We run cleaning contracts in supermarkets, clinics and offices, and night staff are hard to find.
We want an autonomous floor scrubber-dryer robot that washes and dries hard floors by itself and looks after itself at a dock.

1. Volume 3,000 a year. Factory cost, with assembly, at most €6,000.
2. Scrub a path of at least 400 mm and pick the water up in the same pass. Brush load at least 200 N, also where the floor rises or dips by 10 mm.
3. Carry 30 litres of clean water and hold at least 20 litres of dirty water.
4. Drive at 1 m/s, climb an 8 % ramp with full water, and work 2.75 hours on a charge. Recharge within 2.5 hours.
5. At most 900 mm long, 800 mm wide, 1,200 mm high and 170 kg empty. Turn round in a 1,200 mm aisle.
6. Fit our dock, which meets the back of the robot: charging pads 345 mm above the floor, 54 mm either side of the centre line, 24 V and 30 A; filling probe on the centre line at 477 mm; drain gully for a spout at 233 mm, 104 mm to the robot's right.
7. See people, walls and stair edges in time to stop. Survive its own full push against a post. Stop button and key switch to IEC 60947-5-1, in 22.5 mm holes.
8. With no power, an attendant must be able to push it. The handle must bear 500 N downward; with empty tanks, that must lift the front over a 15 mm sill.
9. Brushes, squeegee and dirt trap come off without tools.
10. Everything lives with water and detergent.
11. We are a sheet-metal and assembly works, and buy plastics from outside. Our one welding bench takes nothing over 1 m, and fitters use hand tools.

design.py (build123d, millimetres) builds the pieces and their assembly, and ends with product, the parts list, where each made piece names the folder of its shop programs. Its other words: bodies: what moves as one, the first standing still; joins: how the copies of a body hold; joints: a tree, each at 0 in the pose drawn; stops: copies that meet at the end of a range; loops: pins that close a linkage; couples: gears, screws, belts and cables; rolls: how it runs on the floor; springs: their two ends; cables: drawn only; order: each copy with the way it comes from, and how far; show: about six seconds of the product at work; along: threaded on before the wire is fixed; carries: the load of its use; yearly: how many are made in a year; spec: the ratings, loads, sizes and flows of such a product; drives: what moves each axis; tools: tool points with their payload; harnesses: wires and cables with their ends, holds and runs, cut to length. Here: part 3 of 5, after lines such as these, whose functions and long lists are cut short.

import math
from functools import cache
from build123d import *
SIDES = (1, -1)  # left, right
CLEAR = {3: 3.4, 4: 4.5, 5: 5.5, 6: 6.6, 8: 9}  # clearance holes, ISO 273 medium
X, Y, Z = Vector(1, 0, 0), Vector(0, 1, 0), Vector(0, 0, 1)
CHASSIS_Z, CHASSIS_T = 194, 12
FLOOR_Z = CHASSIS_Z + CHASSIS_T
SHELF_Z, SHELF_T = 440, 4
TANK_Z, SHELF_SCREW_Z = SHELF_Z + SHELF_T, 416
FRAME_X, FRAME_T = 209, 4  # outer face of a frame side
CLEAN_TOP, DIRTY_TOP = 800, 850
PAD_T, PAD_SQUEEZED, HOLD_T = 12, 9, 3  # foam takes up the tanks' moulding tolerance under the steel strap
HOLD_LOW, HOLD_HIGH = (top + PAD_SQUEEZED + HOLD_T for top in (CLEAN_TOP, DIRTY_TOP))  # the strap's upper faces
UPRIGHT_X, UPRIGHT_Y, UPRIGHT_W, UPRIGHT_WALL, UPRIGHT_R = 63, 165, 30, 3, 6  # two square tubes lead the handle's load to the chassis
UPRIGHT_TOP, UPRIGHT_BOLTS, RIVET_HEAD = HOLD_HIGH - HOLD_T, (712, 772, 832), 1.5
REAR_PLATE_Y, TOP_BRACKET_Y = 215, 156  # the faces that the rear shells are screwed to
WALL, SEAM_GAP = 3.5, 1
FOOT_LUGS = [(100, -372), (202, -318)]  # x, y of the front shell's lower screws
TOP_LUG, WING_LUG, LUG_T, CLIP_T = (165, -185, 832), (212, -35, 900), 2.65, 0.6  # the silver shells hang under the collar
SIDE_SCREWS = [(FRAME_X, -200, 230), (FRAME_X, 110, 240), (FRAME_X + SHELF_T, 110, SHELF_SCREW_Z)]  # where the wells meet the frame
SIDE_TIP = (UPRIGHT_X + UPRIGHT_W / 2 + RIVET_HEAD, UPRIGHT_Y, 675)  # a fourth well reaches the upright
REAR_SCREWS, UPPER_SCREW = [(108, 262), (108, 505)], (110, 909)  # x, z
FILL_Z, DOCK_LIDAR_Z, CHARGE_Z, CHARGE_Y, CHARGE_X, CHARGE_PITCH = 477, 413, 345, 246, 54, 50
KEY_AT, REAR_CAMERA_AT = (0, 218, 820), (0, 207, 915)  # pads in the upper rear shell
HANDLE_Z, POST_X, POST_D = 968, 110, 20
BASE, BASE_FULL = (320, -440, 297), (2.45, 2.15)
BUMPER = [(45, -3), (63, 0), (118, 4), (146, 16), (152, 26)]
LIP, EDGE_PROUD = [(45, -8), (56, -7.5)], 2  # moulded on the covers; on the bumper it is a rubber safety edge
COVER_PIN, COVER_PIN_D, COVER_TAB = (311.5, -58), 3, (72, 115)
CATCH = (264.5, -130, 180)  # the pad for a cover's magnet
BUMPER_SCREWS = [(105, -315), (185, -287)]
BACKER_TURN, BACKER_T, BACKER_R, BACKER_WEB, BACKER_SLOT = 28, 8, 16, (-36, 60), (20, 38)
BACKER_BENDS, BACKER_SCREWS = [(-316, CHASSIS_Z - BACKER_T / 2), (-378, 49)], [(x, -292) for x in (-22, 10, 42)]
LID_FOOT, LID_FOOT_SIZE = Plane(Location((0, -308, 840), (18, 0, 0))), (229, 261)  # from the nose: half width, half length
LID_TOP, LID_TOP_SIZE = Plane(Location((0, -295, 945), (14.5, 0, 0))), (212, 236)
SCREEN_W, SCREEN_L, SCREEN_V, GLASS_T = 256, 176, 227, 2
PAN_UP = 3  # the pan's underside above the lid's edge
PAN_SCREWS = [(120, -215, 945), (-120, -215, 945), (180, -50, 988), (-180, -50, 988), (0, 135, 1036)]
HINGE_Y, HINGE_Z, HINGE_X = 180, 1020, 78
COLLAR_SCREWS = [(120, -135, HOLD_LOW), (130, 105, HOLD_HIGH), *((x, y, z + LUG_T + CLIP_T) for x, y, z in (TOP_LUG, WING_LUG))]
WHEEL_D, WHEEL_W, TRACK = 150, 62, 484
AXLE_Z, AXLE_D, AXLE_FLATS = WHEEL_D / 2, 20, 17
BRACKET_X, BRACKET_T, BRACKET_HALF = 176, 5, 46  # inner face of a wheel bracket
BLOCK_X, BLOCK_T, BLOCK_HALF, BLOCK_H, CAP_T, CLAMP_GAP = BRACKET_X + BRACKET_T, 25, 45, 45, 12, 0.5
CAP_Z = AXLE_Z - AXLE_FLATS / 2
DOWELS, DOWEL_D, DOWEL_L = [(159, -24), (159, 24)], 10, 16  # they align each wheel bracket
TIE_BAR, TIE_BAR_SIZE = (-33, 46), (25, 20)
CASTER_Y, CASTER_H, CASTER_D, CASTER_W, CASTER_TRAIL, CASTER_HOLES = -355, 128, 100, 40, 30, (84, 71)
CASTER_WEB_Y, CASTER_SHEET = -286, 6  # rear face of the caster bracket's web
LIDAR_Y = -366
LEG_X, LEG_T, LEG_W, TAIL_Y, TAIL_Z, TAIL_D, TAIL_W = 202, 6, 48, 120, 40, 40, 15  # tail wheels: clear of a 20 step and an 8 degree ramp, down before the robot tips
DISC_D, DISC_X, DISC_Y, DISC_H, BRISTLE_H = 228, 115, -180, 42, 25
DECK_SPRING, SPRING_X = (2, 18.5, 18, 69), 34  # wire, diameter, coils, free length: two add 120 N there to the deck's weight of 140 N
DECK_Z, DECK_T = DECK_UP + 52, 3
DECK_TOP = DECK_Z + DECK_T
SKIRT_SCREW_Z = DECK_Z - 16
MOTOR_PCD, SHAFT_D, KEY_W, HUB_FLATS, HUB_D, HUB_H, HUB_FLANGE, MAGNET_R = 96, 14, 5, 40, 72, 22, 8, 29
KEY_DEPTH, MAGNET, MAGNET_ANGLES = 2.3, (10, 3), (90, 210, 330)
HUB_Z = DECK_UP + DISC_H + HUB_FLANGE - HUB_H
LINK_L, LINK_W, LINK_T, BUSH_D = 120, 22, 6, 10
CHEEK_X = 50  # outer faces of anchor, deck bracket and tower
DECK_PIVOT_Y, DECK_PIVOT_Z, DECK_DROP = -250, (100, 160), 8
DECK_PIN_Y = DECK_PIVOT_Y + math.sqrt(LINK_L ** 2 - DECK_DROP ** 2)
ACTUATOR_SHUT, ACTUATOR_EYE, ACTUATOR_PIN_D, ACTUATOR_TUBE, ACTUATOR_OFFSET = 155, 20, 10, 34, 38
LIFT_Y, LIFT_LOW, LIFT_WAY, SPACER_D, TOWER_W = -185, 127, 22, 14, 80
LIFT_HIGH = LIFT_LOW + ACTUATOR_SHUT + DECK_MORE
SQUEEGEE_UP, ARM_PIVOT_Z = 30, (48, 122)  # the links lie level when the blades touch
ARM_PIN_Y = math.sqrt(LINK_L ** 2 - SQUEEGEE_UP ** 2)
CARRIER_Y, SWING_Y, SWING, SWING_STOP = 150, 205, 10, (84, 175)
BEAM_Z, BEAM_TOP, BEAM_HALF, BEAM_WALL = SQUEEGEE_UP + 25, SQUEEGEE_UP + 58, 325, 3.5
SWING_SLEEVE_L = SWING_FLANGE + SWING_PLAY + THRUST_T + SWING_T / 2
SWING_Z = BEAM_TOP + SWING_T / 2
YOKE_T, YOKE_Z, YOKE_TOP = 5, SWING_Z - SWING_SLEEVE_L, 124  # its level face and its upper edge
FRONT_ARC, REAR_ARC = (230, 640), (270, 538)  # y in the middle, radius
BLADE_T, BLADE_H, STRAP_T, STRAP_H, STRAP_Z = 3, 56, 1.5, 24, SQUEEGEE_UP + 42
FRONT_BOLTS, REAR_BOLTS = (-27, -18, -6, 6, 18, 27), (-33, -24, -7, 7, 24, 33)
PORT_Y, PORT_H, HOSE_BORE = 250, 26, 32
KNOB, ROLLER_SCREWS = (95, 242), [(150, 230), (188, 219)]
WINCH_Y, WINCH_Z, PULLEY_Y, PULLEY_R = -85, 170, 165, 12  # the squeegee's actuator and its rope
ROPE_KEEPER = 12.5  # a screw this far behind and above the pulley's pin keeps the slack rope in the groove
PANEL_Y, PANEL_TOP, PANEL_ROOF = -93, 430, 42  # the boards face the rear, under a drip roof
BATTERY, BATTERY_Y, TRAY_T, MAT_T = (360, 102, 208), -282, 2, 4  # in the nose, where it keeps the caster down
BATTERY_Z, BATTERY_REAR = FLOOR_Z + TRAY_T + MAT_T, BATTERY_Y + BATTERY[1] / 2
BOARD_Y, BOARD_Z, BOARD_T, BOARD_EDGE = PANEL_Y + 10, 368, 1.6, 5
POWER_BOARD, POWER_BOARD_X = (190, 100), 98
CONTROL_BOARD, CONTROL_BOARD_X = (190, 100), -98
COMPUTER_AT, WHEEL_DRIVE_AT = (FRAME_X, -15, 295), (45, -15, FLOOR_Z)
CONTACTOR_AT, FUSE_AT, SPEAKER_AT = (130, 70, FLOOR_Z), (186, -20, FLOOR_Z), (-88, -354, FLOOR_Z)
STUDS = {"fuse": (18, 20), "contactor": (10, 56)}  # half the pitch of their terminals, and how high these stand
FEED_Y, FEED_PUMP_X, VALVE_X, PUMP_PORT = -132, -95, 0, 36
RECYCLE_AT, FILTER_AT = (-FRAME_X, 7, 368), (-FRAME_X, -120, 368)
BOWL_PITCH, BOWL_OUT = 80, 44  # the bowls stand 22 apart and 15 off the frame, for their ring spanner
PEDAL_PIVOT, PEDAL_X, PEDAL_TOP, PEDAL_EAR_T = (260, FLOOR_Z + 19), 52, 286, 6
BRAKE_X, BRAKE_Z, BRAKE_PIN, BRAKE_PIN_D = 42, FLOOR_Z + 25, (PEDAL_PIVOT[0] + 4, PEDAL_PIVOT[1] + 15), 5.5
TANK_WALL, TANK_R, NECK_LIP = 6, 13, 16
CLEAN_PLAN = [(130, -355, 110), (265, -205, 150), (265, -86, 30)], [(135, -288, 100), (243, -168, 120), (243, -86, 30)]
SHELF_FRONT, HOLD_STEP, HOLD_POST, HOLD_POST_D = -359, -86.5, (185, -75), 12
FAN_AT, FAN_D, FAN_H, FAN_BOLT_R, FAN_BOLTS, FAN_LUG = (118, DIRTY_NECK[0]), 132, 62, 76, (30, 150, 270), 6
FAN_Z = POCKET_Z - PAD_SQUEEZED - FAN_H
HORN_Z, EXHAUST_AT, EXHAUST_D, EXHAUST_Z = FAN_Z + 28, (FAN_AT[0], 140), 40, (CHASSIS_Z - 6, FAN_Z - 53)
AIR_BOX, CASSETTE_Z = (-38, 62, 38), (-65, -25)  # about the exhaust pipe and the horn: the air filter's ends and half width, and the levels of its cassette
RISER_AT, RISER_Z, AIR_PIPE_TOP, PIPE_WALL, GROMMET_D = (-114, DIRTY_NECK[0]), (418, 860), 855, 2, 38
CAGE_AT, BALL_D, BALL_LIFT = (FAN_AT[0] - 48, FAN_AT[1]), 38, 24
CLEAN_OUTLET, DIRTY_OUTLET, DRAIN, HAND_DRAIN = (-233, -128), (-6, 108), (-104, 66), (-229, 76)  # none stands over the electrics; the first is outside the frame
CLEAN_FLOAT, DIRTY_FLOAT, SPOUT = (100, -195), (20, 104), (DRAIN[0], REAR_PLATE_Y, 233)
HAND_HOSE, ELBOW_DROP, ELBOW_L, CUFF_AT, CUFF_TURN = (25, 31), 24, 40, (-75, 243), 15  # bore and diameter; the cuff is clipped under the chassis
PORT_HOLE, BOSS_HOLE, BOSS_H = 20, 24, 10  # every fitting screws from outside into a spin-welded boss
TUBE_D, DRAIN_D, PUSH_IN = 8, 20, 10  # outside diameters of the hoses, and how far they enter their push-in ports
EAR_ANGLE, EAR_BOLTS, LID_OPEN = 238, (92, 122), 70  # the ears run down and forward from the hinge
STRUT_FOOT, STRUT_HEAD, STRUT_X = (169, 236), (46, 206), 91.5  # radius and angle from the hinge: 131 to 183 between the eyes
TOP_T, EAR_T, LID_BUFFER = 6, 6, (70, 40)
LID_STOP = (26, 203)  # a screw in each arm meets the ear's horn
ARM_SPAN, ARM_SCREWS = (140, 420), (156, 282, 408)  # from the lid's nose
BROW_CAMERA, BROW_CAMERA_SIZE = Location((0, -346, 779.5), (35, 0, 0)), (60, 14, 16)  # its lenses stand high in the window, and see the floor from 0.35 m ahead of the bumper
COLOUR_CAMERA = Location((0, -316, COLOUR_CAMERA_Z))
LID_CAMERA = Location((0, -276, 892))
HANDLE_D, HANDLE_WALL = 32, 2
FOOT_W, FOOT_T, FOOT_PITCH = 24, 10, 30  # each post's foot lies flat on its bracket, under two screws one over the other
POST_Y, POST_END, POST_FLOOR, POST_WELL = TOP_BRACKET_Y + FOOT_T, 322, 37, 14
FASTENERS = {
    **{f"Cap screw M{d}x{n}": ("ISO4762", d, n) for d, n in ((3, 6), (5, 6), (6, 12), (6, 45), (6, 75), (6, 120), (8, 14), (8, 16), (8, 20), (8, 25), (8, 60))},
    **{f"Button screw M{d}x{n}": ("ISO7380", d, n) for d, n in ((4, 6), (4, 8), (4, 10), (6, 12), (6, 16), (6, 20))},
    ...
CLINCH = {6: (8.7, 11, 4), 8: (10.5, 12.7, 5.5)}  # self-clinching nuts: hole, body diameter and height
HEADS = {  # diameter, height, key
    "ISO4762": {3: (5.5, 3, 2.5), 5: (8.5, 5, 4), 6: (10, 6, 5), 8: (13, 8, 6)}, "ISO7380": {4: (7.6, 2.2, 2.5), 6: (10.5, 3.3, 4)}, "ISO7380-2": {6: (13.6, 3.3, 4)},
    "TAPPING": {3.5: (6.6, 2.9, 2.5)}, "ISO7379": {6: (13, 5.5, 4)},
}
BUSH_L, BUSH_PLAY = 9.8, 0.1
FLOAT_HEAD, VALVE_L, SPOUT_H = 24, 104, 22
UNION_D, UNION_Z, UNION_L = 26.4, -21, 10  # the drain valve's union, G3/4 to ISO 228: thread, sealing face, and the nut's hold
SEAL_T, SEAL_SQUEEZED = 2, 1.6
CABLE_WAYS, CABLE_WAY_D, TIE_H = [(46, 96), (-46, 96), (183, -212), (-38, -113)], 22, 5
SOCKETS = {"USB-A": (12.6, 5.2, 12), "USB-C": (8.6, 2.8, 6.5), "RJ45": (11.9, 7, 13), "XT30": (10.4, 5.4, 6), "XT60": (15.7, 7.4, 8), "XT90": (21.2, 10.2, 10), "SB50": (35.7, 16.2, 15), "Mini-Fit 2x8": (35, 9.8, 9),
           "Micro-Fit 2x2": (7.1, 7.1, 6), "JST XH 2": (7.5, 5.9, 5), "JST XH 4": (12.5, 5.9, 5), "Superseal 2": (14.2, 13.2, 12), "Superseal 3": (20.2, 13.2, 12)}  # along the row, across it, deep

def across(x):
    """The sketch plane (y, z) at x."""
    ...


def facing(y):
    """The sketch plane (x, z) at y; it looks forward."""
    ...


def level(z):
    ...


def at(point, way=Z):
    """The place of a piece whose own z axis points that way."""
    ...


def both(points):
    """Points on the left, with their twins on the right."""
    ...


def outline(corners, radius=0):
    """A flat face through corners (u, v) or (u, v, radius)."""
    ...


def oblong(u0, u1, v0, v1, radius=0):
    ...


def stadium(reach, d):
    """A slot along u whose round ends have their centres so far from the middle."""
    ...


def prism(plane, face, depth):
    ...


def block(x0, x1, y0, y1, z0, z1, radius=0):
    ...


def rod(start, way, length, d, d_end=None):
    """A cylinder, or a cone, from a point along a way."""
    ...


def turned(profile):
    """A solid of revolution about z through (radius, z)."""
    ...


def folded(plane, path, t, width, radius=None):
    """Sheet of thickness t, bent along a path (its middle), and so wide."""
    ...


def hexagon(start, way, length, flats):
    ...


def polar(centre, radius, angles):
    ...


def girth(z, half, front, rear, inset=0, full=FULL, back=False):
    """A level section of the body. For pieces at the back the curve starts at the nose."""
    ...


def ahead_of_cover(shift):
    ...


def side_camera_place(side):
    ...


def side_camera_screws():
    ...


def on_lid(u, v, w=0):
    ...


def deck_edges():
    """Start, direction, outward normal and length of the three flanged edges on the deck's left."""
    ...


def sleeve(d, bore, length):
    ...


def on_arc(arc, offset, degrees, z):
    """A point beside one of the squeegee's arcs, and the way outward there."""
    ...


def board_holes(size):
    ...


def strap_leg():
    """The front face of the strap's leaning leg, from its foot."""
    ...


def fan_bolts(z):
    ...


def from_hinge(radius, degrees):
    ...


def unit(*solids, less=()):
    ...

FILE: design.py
@cache
def make_screw(name):
    kind, d, length = FASTENERS[name]
    head, h, key = HEADS[kind][d]
    r, R, z = d / 2, head / 2, length * (kind == "ISO7379")
    if kind == "ISO7379":
        shank = [(0, -11), (r - 0.5, -11), (r, -10.5), (r, 0), (3.99, 0), (3.99, z)]
    elif kind == "TAPPING":
        shank = [(0, -length), (0.1 * d, -length), (r, 0.8 * d - length), (r, 0)]
    else:
        shank = [(0, -length), (r - 0.4, -length), (r, 0.4 - length), (r, 0)]
    domes = {"ISO7380": [(1, 0.15), (0.9, 0.4), (0.7, 0.75), (0.48, 1)], "ISO7380-2": [(1, 0.35), (0.74, 0.35), (0.58, 0.75), (0.4, 1)]}
    crown = [(u * R, v * h) for u, v in domes[kind]] if kind in domes else [(R, z + 0.9 * h), (R - 0.1 * h, z + h)]
    return unit(turned([*shank, (R, z), *crown, (0, z + h)]), less=[hexagon((0, 0, z + h), -Z, 0.55 * h, key)])


def make_clinch_nut(d):
    hole, body, h = CLINCH[d]
    return unit(turned([(d / 2, -0.9), (hole / 2, -0.9), (hole / 2, 0), (body / 2, 0), (body / 2, h), (d / 2, h)]))


def make_hex_nut():
    return unit(hexagon((0, 0, 0), Z, 5.2, 10), less=[rod((0, 0, 0), Z, 7, 6)])


def make_cover_pin():
    """The knurl at its lower end bites into the side shell's ear."""
    return unit(rod((0, 0, 0), Z, 55, COVER_PIN_D - 0.02), rod((0, 0, 0), Z, 5, COVER_PIN_D + 0.1))


def make_lock_nut():
    return unit(hexagon((0, 0, 0), Z, 5.2, 10), rod((0, 0, 5.2), Z, 1.8, 9.4, 8), less=[rod((0, 0, 0), Z, 7, 6)])


def make_magnet():
    return unit(rod((0, 0, 0), Z, MAGNET[1], MAGNET[0]))


def make_e_clip():
    return unit(sleeve(16, 8, 1), less=[block(0, 9, -3.26, 3.26, 0, 1)])


def make_bush():
    return unit(turned([(4.03, 0), (7.5, 0), (7.5, 1), (BUSH_D / 2 + 0.03, 1), (BUSH_D / 2 + 0.03, BUSH_L - 0.8), (BUSH_D / 2 - 0.3, BUSH_L), (4.03, BUSH_L)]))


def make_tank_boss():
    r, bore = BOSS_HOLE / 2 - 0.05, PORT_HOLE / 2
    return unit(turned([(bore, -TANK_WALL), (r, -TANK_WALL), (r, 0), (18, 0), (18, 4), (14, 4), (14, BOSS_H), (bore, BOSS_H)]))


def make_tube_end():
    half = UPRIGHT_W / 2 - UPRIGHT_WALL - 0.03
    return unit(block(-half, half, -half, half, -16, 0, UPRIGHT_R - UPRIGHT_WALL), less=[rod((0, 0, 0), -Z, 16, 8)])


def make_dowel():
    """A slotted pin, which springs against its hole."""
    r, bore = DOWEL_D / 2 + 0.06, DOWEL_D / 2 - 2
    return unit(turned([(bore, 0), (r - 0.6, 0), (r, 2), (r, DOWEL_L - 2), (r - 0.6, DOWEL_L), (bore, DOWEL_L)]), less=[block(0, DOWEL_D, -0.5, 0.5, 0, DOWEL_L)])


def make_clip_nut():
    """It is pushed over a lug's tip, along -y."""
    clip = block(-7, 7, -8, 9, -CLIP_T, LUG_T + CLIP_T) - block(-8, 8, -9, 9 - CLIP_T, -0.03, LUG_T)
    return unit(clip, rod((0, 0, -CLIP_T), -Z, 5, 9), less=[rod((0, 0, 0), -Z, 6, 6), rod((0, 0, 0), Z, 4, 7)])


def make_cable_pin():
    return unit(turned([(0, 0), (BRAKE_PIN_D / 2 + 0.03, 0), (BRAKE_PIN_D / 2 + 0.03, 3), (2.5, 3), (2.5, 8.5), (1.8, 8.5), (1.8, 11.5), (2.5, 11.5), (2.5, 13), (0, 13)]))


def make_cable_adjuster():
    return unit(rod((0, 0, 0), -Z, 14, 6), hexagon((0, 0, 0), Z, 3, 10), rod((0, 0, 3), Z, 12, 8), less=[rod((0, 0, -14), Z, 30, 2.4), rod((0, 0, 7), Z, 9, 5.2)])


def make_rivet_nut(d):
    r, body = d / 2, d / 2 + 1.51
    return unit(turned([(r, -2 * d - 1), (body, -2 * d - 1), (body, 0), (r + 3.5, 0), (r + 3.5, RIVET_HEAD), (r, RIVET_HEAD)]))


def make_standoff():
    return unit(hexagon((0, 0, 0), Z, BOARD_Y - PANEL_Y, 5.5), rod((0, 0, 0), -Z, 6, 3), less=[rod((0, 0, 3), Z, 7, 3)])


def make_eye_bolt():
    return unit(rod((0, 0, 0), -Z, 10, 6), rod((0, 0, 0), Z, 9, 12), at((0, 0, 15), X) * Solid.make_torus(7, 2.2))


def make_star_knob():
    return unit(rod((0, 0, 0), -Z, 16, 8), turned([(0, 0), (7, 0), (8, 13), (20, 16), (20, 26, 3), (0, 26)]), less=[rod(p, Z, 30, 11) for p in polar((0, 0, 0), 22, range(0, 360, 60))])


def make_hub_stator():
    """Along z from the shaft's inner end."""
    inner = (TRACK - WHEEL_W) / 2 - BLOCK_X - 1
    flats = [block(-12, 12, side * AXLE_FLATS / 2, side * 12, 0, BLOCK_T) for side in SIDES]
    return unit(rod((0, 0, 0), Z, inner + WHEEL_W - 4, AXLE_D), rod((0, 0, inner + 8), Z, WHEEL_W - 16, 112), less=flats)


def make_hub_rotor():
    w, r = WHEEL_W, AXLE_D / 2 + 0.05
    return unit(turned([(r, 0), (64, 0), (64, w), (52, w), (48, w + 5), (24, w + 7), (18, w + 14), (0, w + 14), (0, w - 3.8), (r, w - 3.8), (r, w - 7.8), (56.4, w - 7.8), (56.4, 7.8), (r, 7.8)]))


def make_tyre():
    return unit(turned([(64, 0), (WHEEL_D / 2, 0, 5), (WHEEL_D / 2, WHEEL_W, 5), (64, WHEEL_W)]))


def castor_fork(height, d, width, trail, race, t):
    """A pressed fork under a swivel whose seat is z = 0; the wheel trails toward +y."""
    top, axle, x = -race / 6, d / 2 - height, width / 2 + 1.2 + t / 2
    legs = folded(facing(d), [(x, axle - d / 8), (x, top - t / 2), (-x, top - t / 2), (-x, axle - d / 8)], t, 2 * d, t)
    side = prism(across(-d), outline([(-race / 2, top), (race / 2, top), (trail + d / 7, axle - d / 8, d / 10), (trail - d / 12, axle - d / 8, d / 10), (-race / 2, top - d / 8)]), 2 * d)
    return unit(legs & side, rod((0, 0, top), Z, race / 12 - 0.1, race, 0.92 * race), rod((-x - 2 * t, trail, axle), X, 2 * x + 4 * t, d / 10), less=[rod((0, 0, 0), -Z, race / 6 + t + 1, race / 5 + 0.2)])


def castor_pin(race, t):
    return [rod((0, 0, 0), -Z, race / 12, 0.8 * race, 0.92 * race), rod((0, 0, 0), -Z, race / 6 + t + 1, race / 5), rod((0, 0, -race / 6 - t - 0.1), -Z, t, race / 3)]


def castor_wheel(d, width):
    r, w = d / 2, width / 2
    half = [(d / 20 + 0.1, w + 1), (d / 9, w + 1), (d / 7, w / 2), (0.68 * r, w / 2), (0.74 * r, w), (r, w, w / 3)]
    return unit(turned([*half, *((p[0], -p[1], *p[2:]) for p in reversed(half))]))


def make_tail_wheel():
    return unit(turned([(4.1, 0), (TAIL_D / 2, 0, 2), (TAIL_D / 2, TAIL_W, 2), (4.1, TAIL_W)]))


def make_caster_plate():
    return unit(block(-52, 52, -46, 46, -3, 0, 8), *castor_pin(64, 3), less=[rod((x, side * CASTER_HOLES[1] / 2, 0), -Z, 3, 9) for x, in both([(CASTER_HOLES[0] / 2,)]) for side in SIDES])


def make_brush_motor():
    case = turned([(9.1, -DECK_T), (20, -DECK_T), (20, 0), (56, 0), (56, 6), (40, 6), (40, 58), (37, 58), (37, 62), (41, 62), (41, 176, 6), (0, 176), (0, 30.2), (15.2, 30.2), (15.2, 9.8), (9.1, 9.8)])
    return unit(case, less=[rod(p, Z, 6, CLEAR[6]) for p in polar((0, 0, 0), MOTOR_PCD / 2, (45, 135, 225, 315))])


def make_brush_shaft():
    seat, end = HUB_Z + HUB_H - DECK_TOP, HUB_Z + 0.5 - DECK_TOP
    shaft = turned([(0, end), (SHAFT_D / 2 - 0.5, end), (SHAFT_D / 2 - 0.02, end + 0.5), (SHAFT_D / 2 - 0.02, seat), (9, seat), (9, 10), (15, 10), (15, 30), (0, 30)])
    return unit(shaft, block(4, SHAFT_D / 2 + 2, 0.03 - KEY_W / 2, KEY_W / 2 - 0.03, end + 2, seat - 2), less=[rod((0, 0, end), Z, 14, 6)])


def make_keeper_ring():
    return sleeve(2 * MAGNET_R + 12, 2 * MAGNET_R - 9, 1.5)


def make_disc_core():
    r, h = DISC_D / 2 - 4, DISC_H - BRISTLE_H
    core = turned([(0, 0), (r, 0), (r, h, 4), (82, h), (78, h - 8), (66, h - 8), (62, h), (0, h)])  # the gutter takes the water
    return unit(core, less=[Pos(Z * (h - 1.5)) * make_keeper_ring(), hexagon((0, 0, 0), Z, h, HUB_FLATS + 0.4), *(rod(p, Z, h, 8) for p in polar((0, 0, 0), 72, range(0, 360, 45)))])


def make_bristles():
    rings = ((DISC_D / 2 - 5, 10), (90, 15), (54, 20))  # radius, degrees from tuft to tuft
    tufts = [hexagon(p, Z, BRISTLE_H - 1, 9) for r, step in rings for p in polar((0, 0, 0), r, range(0, 360, step))]
    return unit(Pos(0, 0, BRISTLE_H - 1) * sleeve(DISC_D - 1, 90, 1), *tufts, less=[rod(p, Z, BRISTLE_H, 10) for p in polar((0, 0, 0), 72, range(0, 360, 45))])


def make_actuator_case():
    """The eye is the origin, its pin runs along x, the rod leaves along z; the motor lies at -y."""
    e = ACTUATOR_EYE / 2
    return unit(rod((-e, 0, 0), X, 2 * e, 2 * e), block(-e, e, -e, e, 0, 15), block(-21, 21, -ACTUATOR_OFFSET - 21, 21, 14, 44, 18), rod((0, 0, 44), Z, 94, ACTUATOR_TUBE),
                rod((0, -ACTUATOR_OFFSET, 44), Z, 80, ACTUATOR_TUBE), less=[rod((-e, 0, 0), X, 2 * e, ACTUATOR_PIN_D + 0.1), rod((0, 0, 42), Z, 100, 2 * e + 0.2),
                                                                           *sockets("Actuator case-1", at((0, LIFT_Y, LIFT_HIGH), -Z))])


def make_actuator_rod():
    e = ACTUATOR_EYE / 2
    return unit(turned([(0, 44), (e, 44), (e, ACTUATOR_SHUT + e - 1), (e - 1, ACTUATOR_SHUT + e), (0, ACTUATOR_SHUT + e)]), less=[rod((-e - 1, 0, ACTUATOR_SHUT), X, 2 * e + 2, ACTUATOR_PIN_D + 0.1)])

def strut_length(opened=0):
    return math.dist(from_hinge(*STRUT_FOOT), from_hinge(STRUT_HEAD[0], STRUT_HEAD[1] - opened))


def strut_part(*solids, less=()):
    return unit(rod((-7, 0, 0), X, 14, 16), *solids, less=[rod((-8, 0, 0), X, 16, 8.1), *less])


def make_strut_tube():
    return strut_part(rod((0, 0, 5), Z, 12, 9), rod((0, 0, 14), Z, 76, 15), less=[rod((0, 0, 18), Z, 64, 12.2), rod((0, 0, 30), Z, 70, 6.1)])


def make_strut_rod():
    return strut_part(rod((0, 0, 5), Z, 100, 6), rod((0, 0, 104), Z, 4, 12))


def cased(w, d, h, holes_at, radius=4):
    """A case on a foot plate 3 thick, with holes for M4 screws."""
    u, v = max(w / 2, *(abs(p[0]) + 6 for p in holes_at)), max(d / 2, *(abs(p[1]) + 6 for p in holes_at))
    return block(-w / 2, w / 2, -d / 2, d / 2, 0, h, radius) + block(-u, u, -v, v, 0, 3, radius) - [rod((*p, 0), Z, 3, CLEAR[4]) for p in holes_at]


@cache
def mounts():
    """Place and screw holes of each unit that stands on a foot plate."""
    four = lambda u, v: both([(u, v), (u, -v)])
    return {
        "computer": (at(COMPUTER_AT, X), four(60, 64)), "wheel drive": (Pos(WHEEL_DRIVE_AT), both([(46, 0)])), "contactor": (Pos(CONTACTOR_AT) * Rot(0, 0, -90), [(0, 27), (0, -27)]),
        "fuse": (Pos(FUSE_AT), [(0, 33), (0, -33)]), "speaker": (Pos(SPEAKER_AT), both([(34, 0)])), "lidar": (Pos(0, LIDAR_Y, FLOOR_Z), both([(37, 0)])),
        "dock lidar": (at((0, REAR_PLATE_Y, DOCK_LIDAR_Z), Y), both([(30, 19)])), "feed pump": (at((FEED_PUMP_X, FEED_Y, SHELF_Z), -Z), both([(32, 36), (32, 70)])),
        "valve": (at((VALVE_X, FEED_Y, SHELF_Z), -Z), [(0, 22), (0, -22)]), "recycle pump": (at(RECYCLE_AT, -X), both([(32, 36), (32, 70)])), "filter": (at(FILTER_AT, -X), both([(45, -22)])),
    }


def make_computer():
    return unit(cased(160, 116, 50, mounts()["computer"][1]), less=[*(block(u, u + 5, -60, 60, 44, 50) for u in range(-68, 66, 10)), *sockets("Computer-1", mounts()["computer"][0])])


def make_wheel_drive():
    place, screws = mounts()["wheel drive"]
    return unit(cased(78, 90, 36, screws), less=sockets("Wheel drive-1", place))


def stud(foot, way):
    """An M6 terminal, with room for two ring lugs under its nut."""
    return rod(foot, way, 12, 6) + hexagon(Vector(foot) + way * 2.5, way, 5, 10)


def make_terminal_cap():
    """It grips a stud's end, and its skirt reaches over the nut, clear of the lugs."""
    return unit(turned([(6.5, 4), (8, 4), (7.5, 14, 3), (0, 14), (0, 12), (2.9, 12), (2.9, 7.5), (6.5, 7.5)]))


def make_contactor():
    y, z = STUDS["contactor"]
    return unit(cased(40, 40, z, mounts()["contactor"][1], 16), *(stud((0, side * y, z), Z) for side in SIDES))


def make_fuse():
    y, z = STUDS["fuse"]
    return unit(cased(24, 54, z, mounts()["fuse"][1]), block(-6, 6, -8, 8, z, z + 7), *(stud((0, side * y, z), Z) for side in SIDES))


def make_battery():
    w, d, h = BATTERY
    return unit(block(-w / 2, w / 2, -d / 2, d / 2, 0, h, 5), less=sockets("Battery-1", Pos(0, BATTERY_Y, BATTERY_Z)))


def make_lidar():
    return unit(cased(60, 56, 48, mounts()["lidar"][1], 8), turned([(0, -47), (17, -47, 4), (24, -14), (26, -14), (26, 0), (0, 0)]))


def push_in(mouth, out, d=TUBE_D):
    """The socket of a push-in port."""
    return rod(mouth, -Vector(out), PUSH_IN, d + 0.2)


def in_line(half, *solids, less=()):
    """A unit with a push-in port at each end of a line along x."""
    return unit(*solids, rod((-half, 0, PUMP_PORT), X, 2 * half, 14), less=[*less, *(push_in((side * half, 0, PUMP_PORT), X * side) for side in SIDES)])


def make_pump():
    """The head lies over the origin, its ports run along x, the motor points to +y."""
    place, screws = mounts()["feed pump"]
    foot = block(-38, 38, 28, 78, 0, 3, 4) - [rod((*p, 0), Z, 3, CLEAR[4]) for p in screws]
    return in_line(38, foot, block(-14, 14, 30, 76, 3, 20), block(-25, 25, -18, 18, 11, 61, 6), rod((0, 18, PUMP_PORT), Y, 78, 44), block(0, 24, 73, 93, PUMP_PORT - 10, PUMP_PORT + 10),
                   less=sockets("Water pump-1", place))


def make_valve():
    place, screws = mounts()["valve"]
    return in_line(26, cased(30, 30, PUMP_PORT + 9, screws), less=sockets("Water valve-1", place))


def make_filter_head():
    seats = [(side * BOWL_PITCH / 2, 14, BOWL_OUT) for side in SIDES]
    return in_line(74, cased(BOWL_PITCH, 28, 60, mounts()["filter"][1]), *(rod(p, -Y, 28, 58) for p in seats), less=[rod(p, -Y, 12, 48) for p in seats])


def make_filter_bowl():
    return unit(turned([(21, -10), (24, -10), (24, 0), (29, 0), (27, 108, 10), (0, 108), (0, 105), (24, 105, 7), (26, 3), (21, 3)]))


def make_suction_motor():
    """The fan housing stands on z = 0 with its inlet on top; the motor hangs below, and the exhaust horn points to +y."""
    case = turned([(0, -84), (40, -84, 6), (42, -30), (42, 0), (FAN_D / 2, 0), (FAN_D / 2, FAN_H, 3), (19, FAN_H), (19, FAN_H - 8), (60, FAN_H - 8), (60, 8), (0, 8)])
    lugs = [Rot(0, 0, a) * (block(60, FAN_BOLT_R + 9, -9, 9, 0, FAN_LUG, 4) - rod((FAN_BOLT_R, 0, 0), Z, FAN_LUG, CLEAR[6])) for a in FAN_BOLTS]
    horn = HORN_Z - FAN_Z
    return unit(case, *lugs, rod((0, 60, horn), Y, 28, 38), less=[rod((0, 50, horn), Y, 40, 34), *(rod(p, Z, 4, 9) for p in polar((0, 0, -84), 25, range(0, 360, 36)))])


def make_air_filter():
    """A box with the collar for the fan's horn along -y and the pipe's socket below. The cassette slides out along x, on two rails."""
    (x0, x1, w), (low, high) = AIR_BOX, CASSETTE_Z
    seat, reach = EXHAUST_Z[1] - HORN_Z, EXHAUST_AT[1] - FAN_AT[1] - 76
    room = [block(x0 + 2, x1 - 2, 2 - w, w - 2, *levels) for levels in ((seat + 2, low - 2), (low, 29))]
    ways = [block(x0 + 6, x1 - 2, 6 - w, w - 6, low - 2, low), block(0, x1, 2 - w, w - 2, low, high + 0.2),
            rod((0, 0, 0), -Y, reach, 37.92), rod((0, 0, seat), Z, 2, EXHAUST_D - 4), rod((0, 0, seat), -Z, 20, EXHAUST_D - 0.08)]
    return unit(block(x0, x1, -w, w, seat, 31, 1.5), rod((0, 0, 0), -Y, reach, 44), rod((0, 0, seat), -Z, 20, EXHAUST_D + 6), less=room + ways)


def make_air_filter_cassette():
    (x0, x1, w), (low, high) = AIR_BOX, CASSETTE_Z
    middle = (low + high) / 2
    frame = block(x0 + 2.2, x1, 2.2 - w, w - 2.2, low, high) - block(x0 + 4, x1 - 2, 4 - w, w - 4, low, high)
    return unit(frame, block(x1, x1 + 2, -w, w, low - 3, high + 3), block(x1, x1 + 16, -28, 12, middle - 1.5, middle + 1.5))


def make_float_cage():
    """Its hood sits on the air pipe, whose top is the origin. The air enters through the screen, and the ball shuts the seat over it."""
    x, r, bore = CAGE_AT[0] - FAN_AT[0], BALL_D / 2 + 1, HOSE_BORE - 2 * PIPE_WALL
    depth = ball_drop() + BALL_D / 2
    hood = lambda wall: prism(level(wall), Pos(x / 2, 0) * stadium(-x / 2, 2 * (r + 3 - wall)), 32 - 2 * wall)
    slots = [Pos(x, 0) * Rot(0, 0, a) * block(-r - 3, r + 3, -7, 7, 5 - depth, -4) for a in (30, 90, 150)]
    return unit(hood(0), rod((0, 0, 0), -Z, 20, HOSE_BORE + 6), rod((x, 0, 0), -Z, depth + 2, 2 * r + 4),
                less=[hood(2), rod((0, 0, 0), -Z, 20, HOSE_BORE - 0.2), rod((x, 0, 0), -Z, depth, 2 * r - 1.4), *(rod((u, 0, 0), Z, 2, bore) for u in (0, x)), *slots])


def ball_drop():
    """From the seat down to the middle of the ball at rest."""
    return BALL_LIFT + math.sqrt(BALL_D ** 2 - (HOSE_BORE - 2 * PIPE_WALL) ** 2) / 2


def bulkhead():
    """The thread that fills a tank's boss, and the hexagon on its sealing washer."""
    return [rod((0, 0, -SEAL_SQUEEZED), Z, SEAL_SQUEEZED + BOSS_H + TANK_WALL, PORT_HOLE), hexagon((0, 0, -SEAL_SQUEEZED), -Z, 7, 28)]


def make_outlet_elbow():
    top, z = BOSS_H + TANK_WALL, BOSS_H - SHELF_T - PUMP_PORT
    return unit(*bulkhead(), rod((0, 0, 0), -Z, 8 - z, 16), rod((0, 0, z), X, 19, 14),
                less=[rod((0, 0, top), -Z, top - z + 4, 8), rod((0, 0, top), -Z, 12, 12), rod((0, 0, z), X, 19, 5), push_in((19, 0, z), X)])


def make_valve_tail():
    return unit(*bulkhead(), rod((0, 0, UNION_Z), Z, 15, UNION_D), less=[rod((0, 0, UNION_Z), Z, 40, 15)])


def make_union_nut():
    """It draws the valve's collar and face seal against the tail, whichever way the valve is turned."""
    return unit(hexagon((0, 0, UNION_Z - 6), Z, UNION_L + 6, 32), less=[rod((0, 0, UNION_Z - 3), Z, UNION_L + 3, UNION_D), rod((0, 0, UNION_Z), -Z, 6, 20.4)])


def make_drain_valve():
    place = Pos(*DRAIN, TANK_Z - BOSS_H)
    return unit(rod((0, 0, UNION_Z), -Z, 3, 24), rod((0, 0, UNION_Z), -Z, 20, 20), rod((0, 0, -VALVE_L), Z, 30, 27), block(-20, 20, -18, 44, -84, -34, 5),
                less=[rod((0, 0, 18), -Z, 70, 15), rod((0, 0, -66), -Z, 44, 15), push_in((0, 0, -VALVE_L), -Z, DRAIN_D), *sockets("Drain valve-1", place)])


def make_strainer():
    """Slim enough to come out through the boss, on its outlet."""
    return unit(turned([(4, -10), (6, -10), (6, 0), (9, 0), (9, 110, 3), (0, 110), (0, 109), (8, 109, 2), (8, 6), (4, 6)]), less=[Rot(0, 0, a) * block(-10, 10, -2, 2, 14, 102) for a in (0, 60, 120)])


def float_switch(copy, place, *floats):
    """The stem points into the tank, along +z."""
    return unit(*bulkhead(), rod((0, 0, -5), -Z, FLOAT_HEAD - 5, 27), rod((0, 0, 0), Z, floats[-1] + 15, 8), *(rod((0, 0, z - 11), Z, 22, 17) for z in floats), less=sockets(copy, place))


def make_drain_spout():
    """It passes the rear plate along z, and ends over the station's gully."""
    return unit(rod((0, 0, 0), Z, 16, PORT_HOLE), rod((0, 0, 0), Z, 68, PORT_HOLE - 2), rod((0, 0, 0), -Z, SPOUT_H, 27), less=[rod((0, 0, -SPOUT_H), Z, 100, 15), push_in((0, 0, -SPOUT_H), -Z, DRAIN_D)])


def make_drain_nipple():
    r, bore = BOSS_HOLE / 2 - 0.05, HAND_HOSE[0] / 2 - 2
    return unit(turned([(bore, -TANK_WALL), (r, -TANK_WALL), (r, 0), (17, 0), (17, 3), (bore + 2, 3), (bore + 2, 32), (bore, 32)]))


def make_drain_elbow():
    """It hangs under the chassis, and points to the rear."""
    knee, d = Vector(0, 0, -ELBOW_DROP), HAND_HOSE[0]
    pipe = lambda size: [rod(knee, Z, ELBOW_DROP + 46, size), Pos(knee) * Solid.make_sphere(size / 2 + 0.5), rod(knee, Y, ELBOW_L, size)]
    return unit(*pipe(d), rod((0, 0, 0), Z, 20, d + 1), hexagon((0, 0, 0), -Z, 6, 32), less=pipe(d - 4))


def make_drain_cuff():
    """Along z from its clip: the hose's tail behind, the cap's thread ahead."""
    bore, d = HAND_HOSE
    return unit(turned([(bore / 2 - 2, -36), (bore / 2, -36), (bore / 2, -12), (d / 2, -12), (d / 2, 12), (bore / 2 + 0.5, 12), (bore / 2 + 0.5, 24), (bore / 2 - 2, 24)]))


def make_drain_cap():
    r = HAND_HOSE[0] / 2 + 0.5
    return unit(turned([(r, 14), (r + 4, 14), (r + 4, 28, 2), (0, 28), (0, 24), (r, 24)]))


def make_hose_clip():
    """It hangs from z = 0, and is open below; the cuff lies along x."""
    r, middle = HAND_HOSE[1] / 2, (-8, 0, -ELBOW_DROP)
    return unit(block(-8, 8, -8, 8, r - ELBOW_DROP - 2, 0), rod(middle, X, 16, 2 * r + 5),
                less=[rod(middle, X, 16, 2 * r - 0.06), block(-8, 8, 2 - r, r - 2, -2 * ELBOW_DROP, -ELBOW_DROP), rod((0, 0, 0), -Z, 3, CLEAR[4]), rod((0, 0, -3), -Z, 10, 9)])


def make_tank_inlet():
    return unit(rod((0, 0, 0), -Z, 10, 15.9), rod((0, 0, 0), Z, 4, 24), rod((0, 0, 0), Z, 16, 14), less=[rod((0, 0, 15), -Z, 25, 5), push_in((0, 0, 16), Z)])


def make_fill_port():
    """The station's probe enters the funnel, along -z; the hose leaves behind the plate along -x."""
    r = PORT_HOLE / 2
    return unit(turned([(0, -24), (r, -24), (r, 0), (13, 0), (14, 50), (12, 50), (2.5, 30), (2.5, -20), (0, -20)]), less=[push_in((-r, 0, -16), -X)])


def make_grommet():
    return unit(turned([(HOSE_BORE / 2 - 0.2, -2), (23, -2), (23, 0), (GROMMET_D / 2 + 0.2, 0), (GROMMET_D / 2 + 0.2, 12), (HOSE_BORE / 2 - 0.2, 12)]))


def make_fan_grommet():
    """Its cone stands over any water on the shelf, and closes round the lead."""
    r = CABLE_WAY_D / 2 + 0.7
    return unit(turned([(3, 14), (5, 14), (r - 2, 2), (r + 3, 2), (r + 3, 0), (r, 0), (r, -SHELF_T), (r + 1, -SHELF_T), (r - 1, -SHELF_T - 3), (r - 3, -SHELF_T - 3), (3, 10)]))


def make_nozzle(tee):
    """A push-in port along x, and the jet under the deck; the tee has a second port on top."""
    bores = [rod((0, 0, -5), Z, 12, 2), rod((0, 0, 6), Z, 22 if tee else 12, 5), rod((0, 0, 15), X, 16, 4), push_in((16, 0, 15), X), push_in((0, 0, 34), Z)]
    return unit(rod((0, 0, 0), -Z, 5, 6), hexagon((0, 0, 0), Z, 5, 14), rod((0, 0, 5), Z, 29 if tee else 18, 13), rod((0, 0, 15), X, 16, 12), less=bores)


def panel_nut(d):
    return unit(hexagon((0, 0, 0), Z, 5, d + 6), less=[rod((0, 0, 0), Z, 5, d)])


def make_stop_body():
    return unit(turned([(0, -42), (10, -42), (10, -14), (11, -14), (11, 0), (35, 0), (34, 3), (14, 4), (14, 8), (6.1, 8), (6.1, 5.1), (8.1, 5.1), (8.1, -2), (0, -2)]))


def make_stop_head():
    return unit(turned([(0, 2), (8, 2), (8, 5), (6, 5), (6, 12), (20, 12), (20, 28, 6), (0, 30)]))


def make_key_switch():
    return unit(turned([(0, -32), (10.4, -32), (10.4, -14), (11, -14), (11, 0), (15, 0), (14, 9), (0, 9)]), less=[block(-1, 1, -5, 5, 3, 9), *sockets("Key switch-1", at(KEY_AT, Y))])


def make_rear_camera():
    return unit(turned([(0, -18), (11, -18), (11, 0), (15, 0), (13, 7), (6, 7), (5, 5), (0, 5)]), less=sockets("Rear camera-1", at(REAR_CAMERA_AT, Y)))


def make_screen():
    w, l = SCREEN_W / 2, SCREEN_L / 2
    return unit(block(-w, w, -l, l, -GLASS_T, 0, 6), block(12 - w, w - 12, 12 - l, l - 12, -18, -GLASS_T), less=[block(16 - w, w - 16, 18 - l, l - 18, -0.3, 0), *sockets("Touchscreen-1", on_lid(0, SCREEN_V))])


def make_depth_camera():
    """It looks along -y; two M3 holes in its back."""
    return unit(prism(facing(12.5), oblong(-45, 45, -12.5, 12.5, 11), 25), less=[*(rod((x, 12.5, 0), -Y, 6, 3) for x in (-22.5, 22.5)), *(rod((x, -12.5, 0), Y, 0.6, 9) for x in (-25, 0, 25)), *sockets("Depth camera-1", LID_CAMERA)])


def make_brow_camera():
    """Its lenses lie in y = 0, and look along -y."""
    w, d, h = BROW_CAMERA_SIZE
    return unit(prism(facing(d), oblong(-w / 2, w / 2, -h / 2, h / 2, 5), d), less=[*(rod((x, d, 0), -Y, 6, 3) for x in (-22.5, 22.5)), *(rod((x, 0, 0), Y, 0.6, 7) for x in (-20, 0, 20))])


def make_colour_camera():
    return unit(block(-18, 18, -14, 0, -8, 8), rod((0, -14, 0), -Y, 24, 12), less=[rod((x, 0, 0), -Y, 6, 3) for x in (-12, 12)])


def make_side_camera():
    glass = prism(across(-34), outline([(-18, -13.5), (-8, -2), (-2, 10), (11, 10), (11, 0), (27, 0), (27, -3), (15, -3), (15, -13.5)]), 68)
    return unit(glass, less=[*(rod((u, 21, -3), Z, 3, 4) for u in (-22, 22)), *sockets("Side camera-1", side_camera_place(1))])


def make_contact_strip():
    """A hollow rubber profile, which switches after 1 and gives by 5."""
    rows = [*((z, inset - EDGE_PROUD) for z, inset in LIP), (62, -2)]
    ring = lambda rows: Solid.make_loft([girth(z, *BASE, inset, BASE_FULL) for z, inset in rows], True)
    return unit((ring(rows) - ring([(z, inset - 0.1) for z, inset in BUMPER[:2]])) & ahead_of_cover(-1))


def make_tube_plug():
    r = HANDLE_D / 2
    return unit(turned([(r - HANDLE_WALL - 2, -11), (r - HANDLE_WALL + 0.04, -11), (r - HANDLE_WALL + 0.04, 0), (r, 0), (r, 4, 3), (0, 4), (0, 1), (r - HANDLE_WALL - 2, 1)]))


# ---------------------------------------------------------------- where the screws are

def board_place(x):
    return Location(Plane((x, BOARD_Y, BOARD_Z), -X, Y))


@cache
def fixings():
    """For each fixing its screw, and for each screw the point under the head (or the shoulder) and the way that the head looks."""
    def row(way, points):
        return [(Vector(p), Vector(way)) for p in points]

    def pairs(way, points):
        """On the left, then mirrored on the right."""
        return [(Vector(side * p.X, p.Y, p.Z), Vector(side * w.X, w.Y, w.Z)) for side in SIDES for p, w in row(way, points)]

    small, button, cap, big, long, pin = "Button screw M4x8", "Button screw M6x12", "Cap screw M6x12", "Cap screw M8x16", "Cap screw M8x20", "Shoulder screw 8x10"
    flange = "Flange screw M6x12"  # where a head bears on plastic
    skirt = [(a + along * (length / 2 + k * (length / 2 - 24)) + out * 4.5 + Z * SKIRT_SCREW_Z, out) for (a, along, out, length), ks in zip(deck_edges(), ([-1], SIDES, [1])) for k in ks]
    pan = lambda points: row(-LID_FOOT.z_dir, [LID_FOOT.from_local_coords((u, v, PAN_UP)) for u, v in both(points)])
    boards = [(board_place(x) * Pos(*p, BOARD_T)).position for size, x in ((POWER_BOARD, POWER_BOARD_X), (CONTROL_BOARD, CONTROL_BOARD_X)) for p in board_holes(size)]
    behind = lambda place, half, y: row((place * Pos(Y)).position - place.position, [(place * Pos(side * half, y, 0)).position for side in SIDES])
    return {
        "wheel brackets": (big, pairs(-Z, [(140, y, CHASSIS_Z - BRACKET_T) for y in (-32, 0, 32)])),
        "axle blocks": (long, pairs(-X, [(BRACKET_X, y, 98) for y in (-35, 35)])),
        "axle caps": ("Cap screw M8x25", pairs(-Z, [(BLOCK_X + BLOCK_T / 2, y, CAP_Z - CAP_T) for y in (-21, 21)])),
        "tail legs": (big, pairs(-Z, [(LEG_X - 27, TAIL_Y + side * 12, CHASSIS_Z - LEG_T) for side in SIDES])),
        "tail wheels": ("Shoulder screw 8x16", pairs(X, [(LEG_X, TAIL_Y, TAIL_Z)])),
        "cross member": (long, pairs(X, [(BLOCK_X, *TIE_BAR)])),
        "caster bracket": (big, row(-Z, both([(68, CASTER_WEB_Y + 38, CHASSIS_Z - CASTER_SHEET), (24, CASTER_WEB_Y + 38, CHASSIS_Z - CASTER_SHEET)]))),
        "caster": (big, pairs(-Z, [(CASTER_HOLES[0] / 2, CASTER_Y + side * CASTER_HOLES[1] / 2, CASTER_H - 3) for side in SIDES])),
        "link anchor": (big, pairs(-Y, [(28, CASTER_WEB_Y - CASTER_SHEET, (CASTER_H + CHASSIS_Z) / 2)])),
        "deck pivots": (pin, pairs(X, [(CHEEK_X, DECK_PIVOT_Y, z) for z in DECK_PIVOT_Z])),
        "deck pins": (pin, pairs(X, [(CHEEK_X, DECK_PIN_Y, z - DECK_DROP) for z in DECK_PIVOT_Z])),
        "deck bracket": (button, pairs(Z, [(26, y, DECK_TOP + 4) for y in (LIFT_Y - 18, DECK_PIN_Y - 18)])),
        "brush motors": ("Button screw M6x16", pairs(Z, polar((DISC_X, DISC_Y, DECK_TOP + 6), MOTOR_PCD / 2, (45, 135, 225, 315)))),
        "hubs": (cap, pairs(-Z, [(DISC_X, DISC_Y, HUB_Z - 1.6)])),
        "skirt left": (small, skirt),
        "skirt right": (small, [(Vector(-p.X, p.Y, p.Z), Vector(-w.X, w.Y, 0)) for p, w in skirt]),
        "tower": (cap, pairs(Z, [(SPRING_X, LIFT_Y + side * 28, FLOOR_Z + 4) for side in SIDES])),
        "arm pivots": (pin, pairs(-X, [(BRACKET_X, 0, z) for z in ARM_PIVOT_Z])),
        "arm pins": (pin, pairs(-X, [(BRACKET_X, ARM_PIN_Y, z + SQUEEGEE_UP) for z in ARM_PIVOT_Z])),
        "yoke": (big, pairs(Y, [(70, CARRIER_Y + YOKE_T, YOKE_TOP - 12)])),
        "swing pin": ("Cap screw M8x25", row(Z, [(0, SWING_Y, SWING_Z + SWING_SLEEVE_L)])),
        "swing stops": ("Shoulder screw 8x16", pairs(Z, [(*SWING_STOP, YOKE_Z)])),
        "front strap": ("Button screw M4x10", [(p, -w) for p, w in (on_arc(FRONT_ARC, -BLADE_T - STRAP_T, a, STRAP_Z) for a in FRONT_BOLTS)]),
        "rear strap": ("Button screw M4x10", [on_arc(REAR_ARC, BLADE_T + STRAP_T, a, STRAP_Z) for a in REAR_BOLTS]),
        "roller arms": ("Button screw M6x16", pairs(Z, [(*p, BEAM_TOP + 5) for p in ROLLER_SCREWS])),
        "winch eye": ("Cap screw M6x45", row(-Z, [(0, WINCH_Y, WINCH_Z - ACTUATOR_EYE / 2 - 1.6)])),
        "winch strap": (button, row(-Z, [(x, 5, CHASSIS_Z - 2) for x in (34, -ACTUATOR_OFFSET - 34)])),
        "pulley bracket": (cap, row(-Z, [(-34, PULLEY_Y + side * 10, CHASSIS_Z - 4) for side in SIDES])),
        "pulley pin": (pin, row(X, [(-5, PULLEY_Y, WINCH_Z - PULLEY_R)])),
        "rope keeper": ("Button screw M4x10", row(-X, [(-9, PULLEY_Y + ROPE_KEEPER, WINCH_Z - PULLEY_R + ROPE_KEEPER)])),
        "tray": (button, pairs(Z, [(90, BATTERY_Y + side * 22, FLOOR_Z + TRAY_T) for side in SIDES])),
        "frame sides": ("Cap screw M8x14", pairs(Z, [(FRAME_X + 20, y, FLOOR_Z + FRAME_T) for y in (-175, -110, 42)])),
        "panel": (button, pairs(X, [(FRAME_X, PANEL_Y - 22, z) for z in (232, 328)])),
        "rear plate": (button, pairs(Z, [(x, REAR_PLATE_Y - 24, FLOOR_Z + 3) for x in (84, 116)])),
        "battery clamp": (button, pairs(Z, [(BATTERY[0] / 2 + 20, BATTERY_Y + side * 14, FLOOR_Z + 3) for side in SIDES])),
        "uprights": ("Cap screw M8x25", pairs(-Z, [(UPRIGHT_X, UPRIGHT_Y, CHASSIS_Z)])),
        "hose clip": ("Button screw M4x10", row(-Z, [(*CUFF_AT, CHASSIS_Z - 3)])),
        "standoffs": ("Cap screw M3x6", row(Y, boards)),
        "pedal ears": ("Button screw M6x16", pairs(Z, [(PEDAL_X + 28, PEDAL_PIVOT[0] - y, FLOOR_Z + PEDAL_EAR_T) for y in (6, 26)])),
        "pedal": ("Button screw M6x20", pairs(-X, [(PEDAL_X - 3, *PEDAL_PIVOT)])),
        **{name: ("Button screw M4x6" if place.position.Z == SHELF_Z else small, row(Plane(place).z_dir, [(place * Pos(*p, 3)).position for p in points])) for name, (place, points) in mounts().items()},
        "shelf": (button, pairs(X, [(FRAME_X + SHELF_T, y, SHELF_SCREW_Z) for y in (-180, 40)])),
        "shelf rear": ("Cap screw M6x75", pairs(Y, [(UPRIGHT_X, REAR_PLATE_Y, SHELF_SCREW_Z)])),
        "fan": ("Cap screw M6x120", row(Z, fan_bolts(FAN_Z + FAN_LUG))),
        "post feet": ("Button screw M6x16", pairs(-Z, [(*HOLD_POST, SHELF_Z)])),
        "post heads": ("Button screw M6x16", pairs(Z, [(*HOLD_POST, HOLD_HIGH)])),
        "strap foot": (button, pairs(-Y, [(30, SHELF_FRONT - HOLD_T, SHELF_SCREW_Z)])),
        "strap tails": (big, pairs(Z, [(UPRIGHT_X, UPRIGHT_Y, HOLD_HIGH)])),
        "top brackets": ("Cap screw M6x45", pairs(X, [(HINGE_X + TOP_T, UPRIGHT_Y, z) for z in UPRIGHT_BOLTS])),
        "brow bracket": (button, pairs(Z, [(34, -273, HOLD_LOW + 4)])),
        "brow camera": ("Cap screw M3x6", behind(BROW_CAMERA, 22.5, BROW_CAMERA_SIZE[1] + 2)),
        "colour camera": ("Cap screw M3x6", behind(COLOUR_CAMERA, 12, 2)),
        "lid camera": ("Cap screw M3x6", behind(LID_CAMERA, 22.5, 14.5)),
        "lid camera bracket": (small, pan([(45, 72)])),
        "lid arms": (flange, pan([(HINGE_X + 32, v) for v in ARM_SCREWS])),
        "lid stops": ("Cap screw M5x6", pairs(-X, [(HINGE_X + 1.1, *from_hinge(*LID_STOP))])),
        "lid pan": ("Tapping screw", row(-Z, [Vector(p) - Z * 3 for p in PAN_SCREWS])),
        "hinge pins": (pin, pairs(X, [(HINGE_X, HINGE_Y, HINGE_Z)])),
        "hinge ears": (button, pairs(-X, [(HINGE_X - EAR_T, *from_hinge(r, EAR_ANGLE)) for r in EAR_BOLTS])),
        "strut foot": ("Shoulder screw 8x16", row(X, [(HINGE_X + TOP_T, *from_hinge(*STRUT_FOOT))])),
        "strut head": ("Shoulder screw 8x16", row(X, [(HINGE_X + 5.1, *from_hinge(*STRUT_HEAD))])),
        "bumper": (flange, pairs(-Z, [(*p, CHASSIS_Z - 3) for p in BUMPER_SCREWS])),
        "backers": (big, pairs(-Z, [Vector(*p, CHASSIS_Z - BACKER_T).rotate(Axis.Z, BACKER_TURN) for p in BACKER_SCREWS])),
        "keepers": (small, pairs(-Z, [(CATCH[0] - 21, CATCH[1] + side * 8, CHASSIS_Z - 2) for side in SIDES])),
        "side cameras": ("Tapping screw", row(-Z, [p - Z * 3 for p in side_camera_screws()])),
        "shell foot": (flange, pairs(-Z, [(*p, CHASSIS_Z - LUG_T) for p in FOOT_LUGS])),
        **{name: (kind, pairs(Z, [Vector(p) + Z * 3 for p in points]))
           for name, kind, points in (("collar", flange, COLLAR_SCREWS[:2]), ("shell top", flange, COLLAR_SCREWS[2:3]), ("shell wings", "Flange screw M6x16", COLLAR_SCREWS[3:]))},
        **{f"side {name} {hand}": (kind, row(X * side, [(side * (x + 3), y, z) for x, y, z in points])) for hand, side in (("left", 1), ("right", -1))
           for name, kind, points in (("foot", flange, SIDE_SCREWS[:2]), ("top", "Flange screw M6x16", SIDE_SCREWS[2:]), ("tip", "Flange screw M6x16", [SIDE_TIP]))},
        "rear shell": (flange, pairs(Y, [(x, REAR_PLATE_Y + 3, z) for x, z in REAR_SCREWS])),
        "upper shell": (flange, pairs(Y, [(UPPER_SCREW[0], TOP_BRACKET_Y + 3, UPPER_SCREW[1])])),
        "contacts": ("Button screw M6x16", pairs(Y, [(CHARGE_X + side * CHARGE_PITCH / 2, CHARGE_Y + 2, CHARGE_Z) for side in SIDES])),
        "handle": ("Cap screw M8x60", pairs(Y, [(POST_X, POST_Y + POST_FLOOR, HANDLE_Z)])),
        "handle feet": ("Cap screw M8x25", pairs(Y, [(POST_X, POST_Y, HANDLE_Z - FOOT_PITCH)])),
    }


# ---------------------------------------------------------------- sockets and cable ties

@cache
def ports():
    """The sockets of bought units: copy, kind, mouth, way out and row."""
    def computer(kind, face, out, up):
        return "Computer-1", kind, Vector(COMPUTER_AT) + Vector(out, 80 * face, up), Y * face, Z

    def drive(kind, offset, out):
        return "Wheel drive-1", kind, Vector(WHEEL_DRIVE_AT) + Vector(offset), out, Y

    def battery(kind, x, up):
        return "Battery-1", kind, (x, BATTERY_REAR, BATTERY_Z + up), Y, Z

    def pump(n, name):
        place = mounts()[name][0]
        return f"Water pump-{n}", "Superseal 2", (place * Pos(24, 83, PUMP_PORT)).position, Plane(place).x_dir, Plane(place).y_dir

    def screen(kind, u, face):
        return "Touchscreen-1", kind, on_lid(u, SCREEN_V + face * (SCREEN_L / 2 - 12), -11).position, LID_TOP.y_dir * face, X

    return {
        "computer supply": computer("Micro-Fit 2x2", -1, 14, 40), "audio": computer("JST XH 2", -1, 32, 40), "ethernet": computer("RJ45", -1, 20, -32),
        **{f"usb {n}": computer("USB-A", -1, out, up) for n, (out, up) in enumerate(((14, -8), (32, -8), (14, 17), (32, 17)), 1)},
        "display": computer("USB-C", 1, 22, 35), "usb 5": computer("USB-A", 1, 22, 10), "usb 6": computer("USB-A", 1, 22, -15),
        "left motor port": drive("Mini-Fit 2x8", (-8, 20, 36), Z), "right motor port": drive("Mini-Fit 2x8", (-39, 14, 22), -X),
        "drive supply": drive("XT60", (24, -10, 36), Z), "drive bus": drive("JST XH 4", (-39, -28, 22), -X),
        "main port": battery("SB50", 162, 130), "charge port": battery("XT90", 162, 170), "logic port": battery("XT30", 134, 165),
        "feed pump": pump(1, "feed pump"), "recycle pump": pump(2, "recycle pump"), "valve": ("Water valve-1", "Superseal 2", (VALVE_X + 15, FEED_Y, SHELF_Z - 16), X, Y),
        "drain": ("Drain valve-1", "Superseal 2", (DRAIN[0] - 20, DRAIN[1] + 26, TANK_Z - BOSS_H - 59), -X, Y),
        "clean float": ("Level switch-1", "Superseal 3", (*CLEAN_FLOAT, TANK_Z - BOSS_H - FLOAT_HEAD), -Z, X),
        "dirty float": ("Float switch-1", "Superseal 2", (*DIRTY_FLOAT, DIRTY_TOP + BOSS_H + FLOAT_HEAD), Z, X),
        "key": ("Key switch-1", "Superseal 2", Vector(KEY_AT) - Y * 32, -Y, X), "rear camera": ("Rear camera-1", "USB-C", Vector(REAR_CAMERA_AT) - Y * 18, -Y, X),
        "deck port": ("Actuator case-1", "JST XH 2", (0, LIFT_Y + ACTUATOR_OFFSET, LIFT_HIGH - 14), Z, X), "squeegee port": ("Actuator case-2", "JST XH 2", (-ACTUATOR_OFFSET, WINCH_Y + 14, WINCH_Z), -Y, Z),
        **{f"{hand} camera": (f"Side camera-{n}", "USB-C", (place * Pos(0, 15, -8.5)).position, Plane(place).y_dir, Plane(place).x_dir)
           for n, hand, place in ((1, "left", side_camera_place(1)), (2, "right", side_camera_place(-1)))},
        "screen port": screen("USB-C", -42, 1), "hub 1": screen("USB-A", 60, -1), "hub 2": screen("USB-A", 24, -1),
        "lid camera port": ("Depth camera-1", "USB-C", (LID_CAMERA * Pos(X * 45)).position, X, Y),
    }


def sockets(copy, place):
    def cutter(kind):
        """A rib or a contact stands in the middle of the large kinds."""
        w, h, deep = SOCKETS[kind]
        room = block(-w / 2, w / 2, -h / 2, h / 2, -deep, 1)
        return room - block(-0.5, 0.5, -h / 4, h / 4, -deep, -1) if kind.startswith(("XT90", "SB50", "Superseal")) else room

    return [place.inverse() * (Plane(mouth, row, out) * cutter(kind)) for on, kind, mouth, out, row in ports().values() if on == copy]

@cache
def ties():
    """The tie mounts: piece, seat, way off the face, the bundle's direction and its diameter."""
    def frame(side, y, z, d, face=-1):
        return f"Frame side {'left' if side > 0 else 'right'}", (side * (FRAME_X - FRAME_T * (face < 0)), y, z), X * (side * face), Y, d

    def panel(x, z, d, face=1):
        return "Electronics panel", (x, PANEL_Y - 3 * (face < 0), z), Y * face, X, d

    def upright(n, way, z, d, along=Z):
        return f"Upright-{n}", Vector(SIDES[n - 1] * UPRIGHT_X, UPRIGHT_Y, z) + way * (UPRIGHT_W / 2), way, along, d

    def slope(host, foot, head, out, z, d):
        up = (Vector(head) - Vector(foot)).normalized()
        return host, Vector(foot) + up * ((z - Vector(foot).Z) / up.Z), (out - up * out.dot(up)).normalized(), up, d

    leg = [strap_leg().from_local_coords((72, v)) for v in (0, 1)]
    flank = [(-plan[2][0], -120, z) for plan, z in zip(CLEAN_PLAN, (TANK_Z, CLEAN_TOP))]
    return {
        "supply": frame(1, -140, 290, 13), "sensor side": frame(1, -200, 275, 13, 1), "stop side": frame(1, 60, 385, 5),
        "left brush": panel(45, 268, 5), "right brush": panel(-45, 245, 5), "boards": panel(-45, 292, 9), "lift": panel(-48, 268, 4, -1), "feed": panel(-50, 330, 7, -1), "feed left": panel(45, 365, 6, -1),
        **{f"stop {hand}": ("Electronics panel", (side * 115, PANEL_Y + PANEL_ROOF - 12, PANEL_TOP - 3), -Z, X, 5) for hand, side in (("left", 1), ("right", -1))},
        **{f"trunk {hand}": ("Tank shelf", (side * 140, -36, SHELF_Z), -Z, X, 6) for hand, side in (("left", 1), ("right", -1))},
        **{f"{hand} axle": ("Cross member", (side * 95, TIE_BAR[0], TIE_BAR[1] + TIE_BAR_SIZE[1] / 2), Z, X, 7.5) for hand, side in (("left", 1), ("right", -1))},
        "bus": ("Chassis plate", (-70, -60, FLOOR_Z), Z, X, 5), "coil tie": ("Chassis plate", (116, -10, FLOOR_Z), Z, Y, 3),
        "nose": ("Battery clamp", (BATTERY[0] / 2 + 3.5, BATTERY_Y - 10, 275), X, Y, 10), "web": ("Caster bracket", (0, CASTER_WEB_Y - CASTER_SHEET, 169), -Y, X, 6),
        "shelf right": ("Tank shelf", (-170, 55, SHELF_Z), -Z, Y, 8), "charge tie": upright(1, X, 300, 10, Y),
        "brow low": slope("Tank strap", *leg, -Y, 545, 7), "brow high": slope("Tank strap", *leg, -Y, 680, 7), "return": slope("Clean tank", *flank, -X, 640, 8),
        "key low": upright(2, X, 560, 6), "key high": upright(2, X, 670, 6), "fill low": upright(2, Y, 600, 8), "fill high": upright(2, Y, 780, 8),
        "fill top": ("Tank strap", (-HOLD_POST[0], 10, HOLD_HIGH), Z, Y, 8),
        "lid low": upright(1, Y, 640, 8), "lid high": upright(1, Y, 780, 8), "lid": ("Lid", on_lid(-42, 385, -WALL).position, -LID_TOP.z_dir, LID_TOP.y_dir, 7),
    }


def tie_kind(key):
    """Tape doesn't hold on polyethylene: a mount on a tank is spin-welded."""
    return "Tank tie mount" if ties()[key][0].endswith("tank") else "Tie mount"


def tie_copy(key):
    return f"{tie_kind(key)}-{[k for k in ties() if tie_kind(k) == tie_kind(key)].index(key) + 1}"


def tie_places(kind):
    return [Location(Plane(p, along, way)) for key, (_, p, way, along, _) in ties().items() if tie_kind(key) == kind]


def tie_mount(foot):
    return unit(foot, block(-5, 5, -3, 3, 0, TIE_H), less=[block(-2.6, 2.6, -4, 4, 1.8, TIE_H - 1.4)])


def make_cable_bush():
    r = CABLE_WAY_D / 2
    return unit(turned([(r - 1.5, -CHASSIS_T - 1), (r - 0.5, -CHASSIS_T - 1), (r + 0.04, -CHASSIS_T), (r + 0.04, 0), (r + 1.5, 0), (r + 1.5, 1.5), (r - 1.5, 1.5, 1)]))
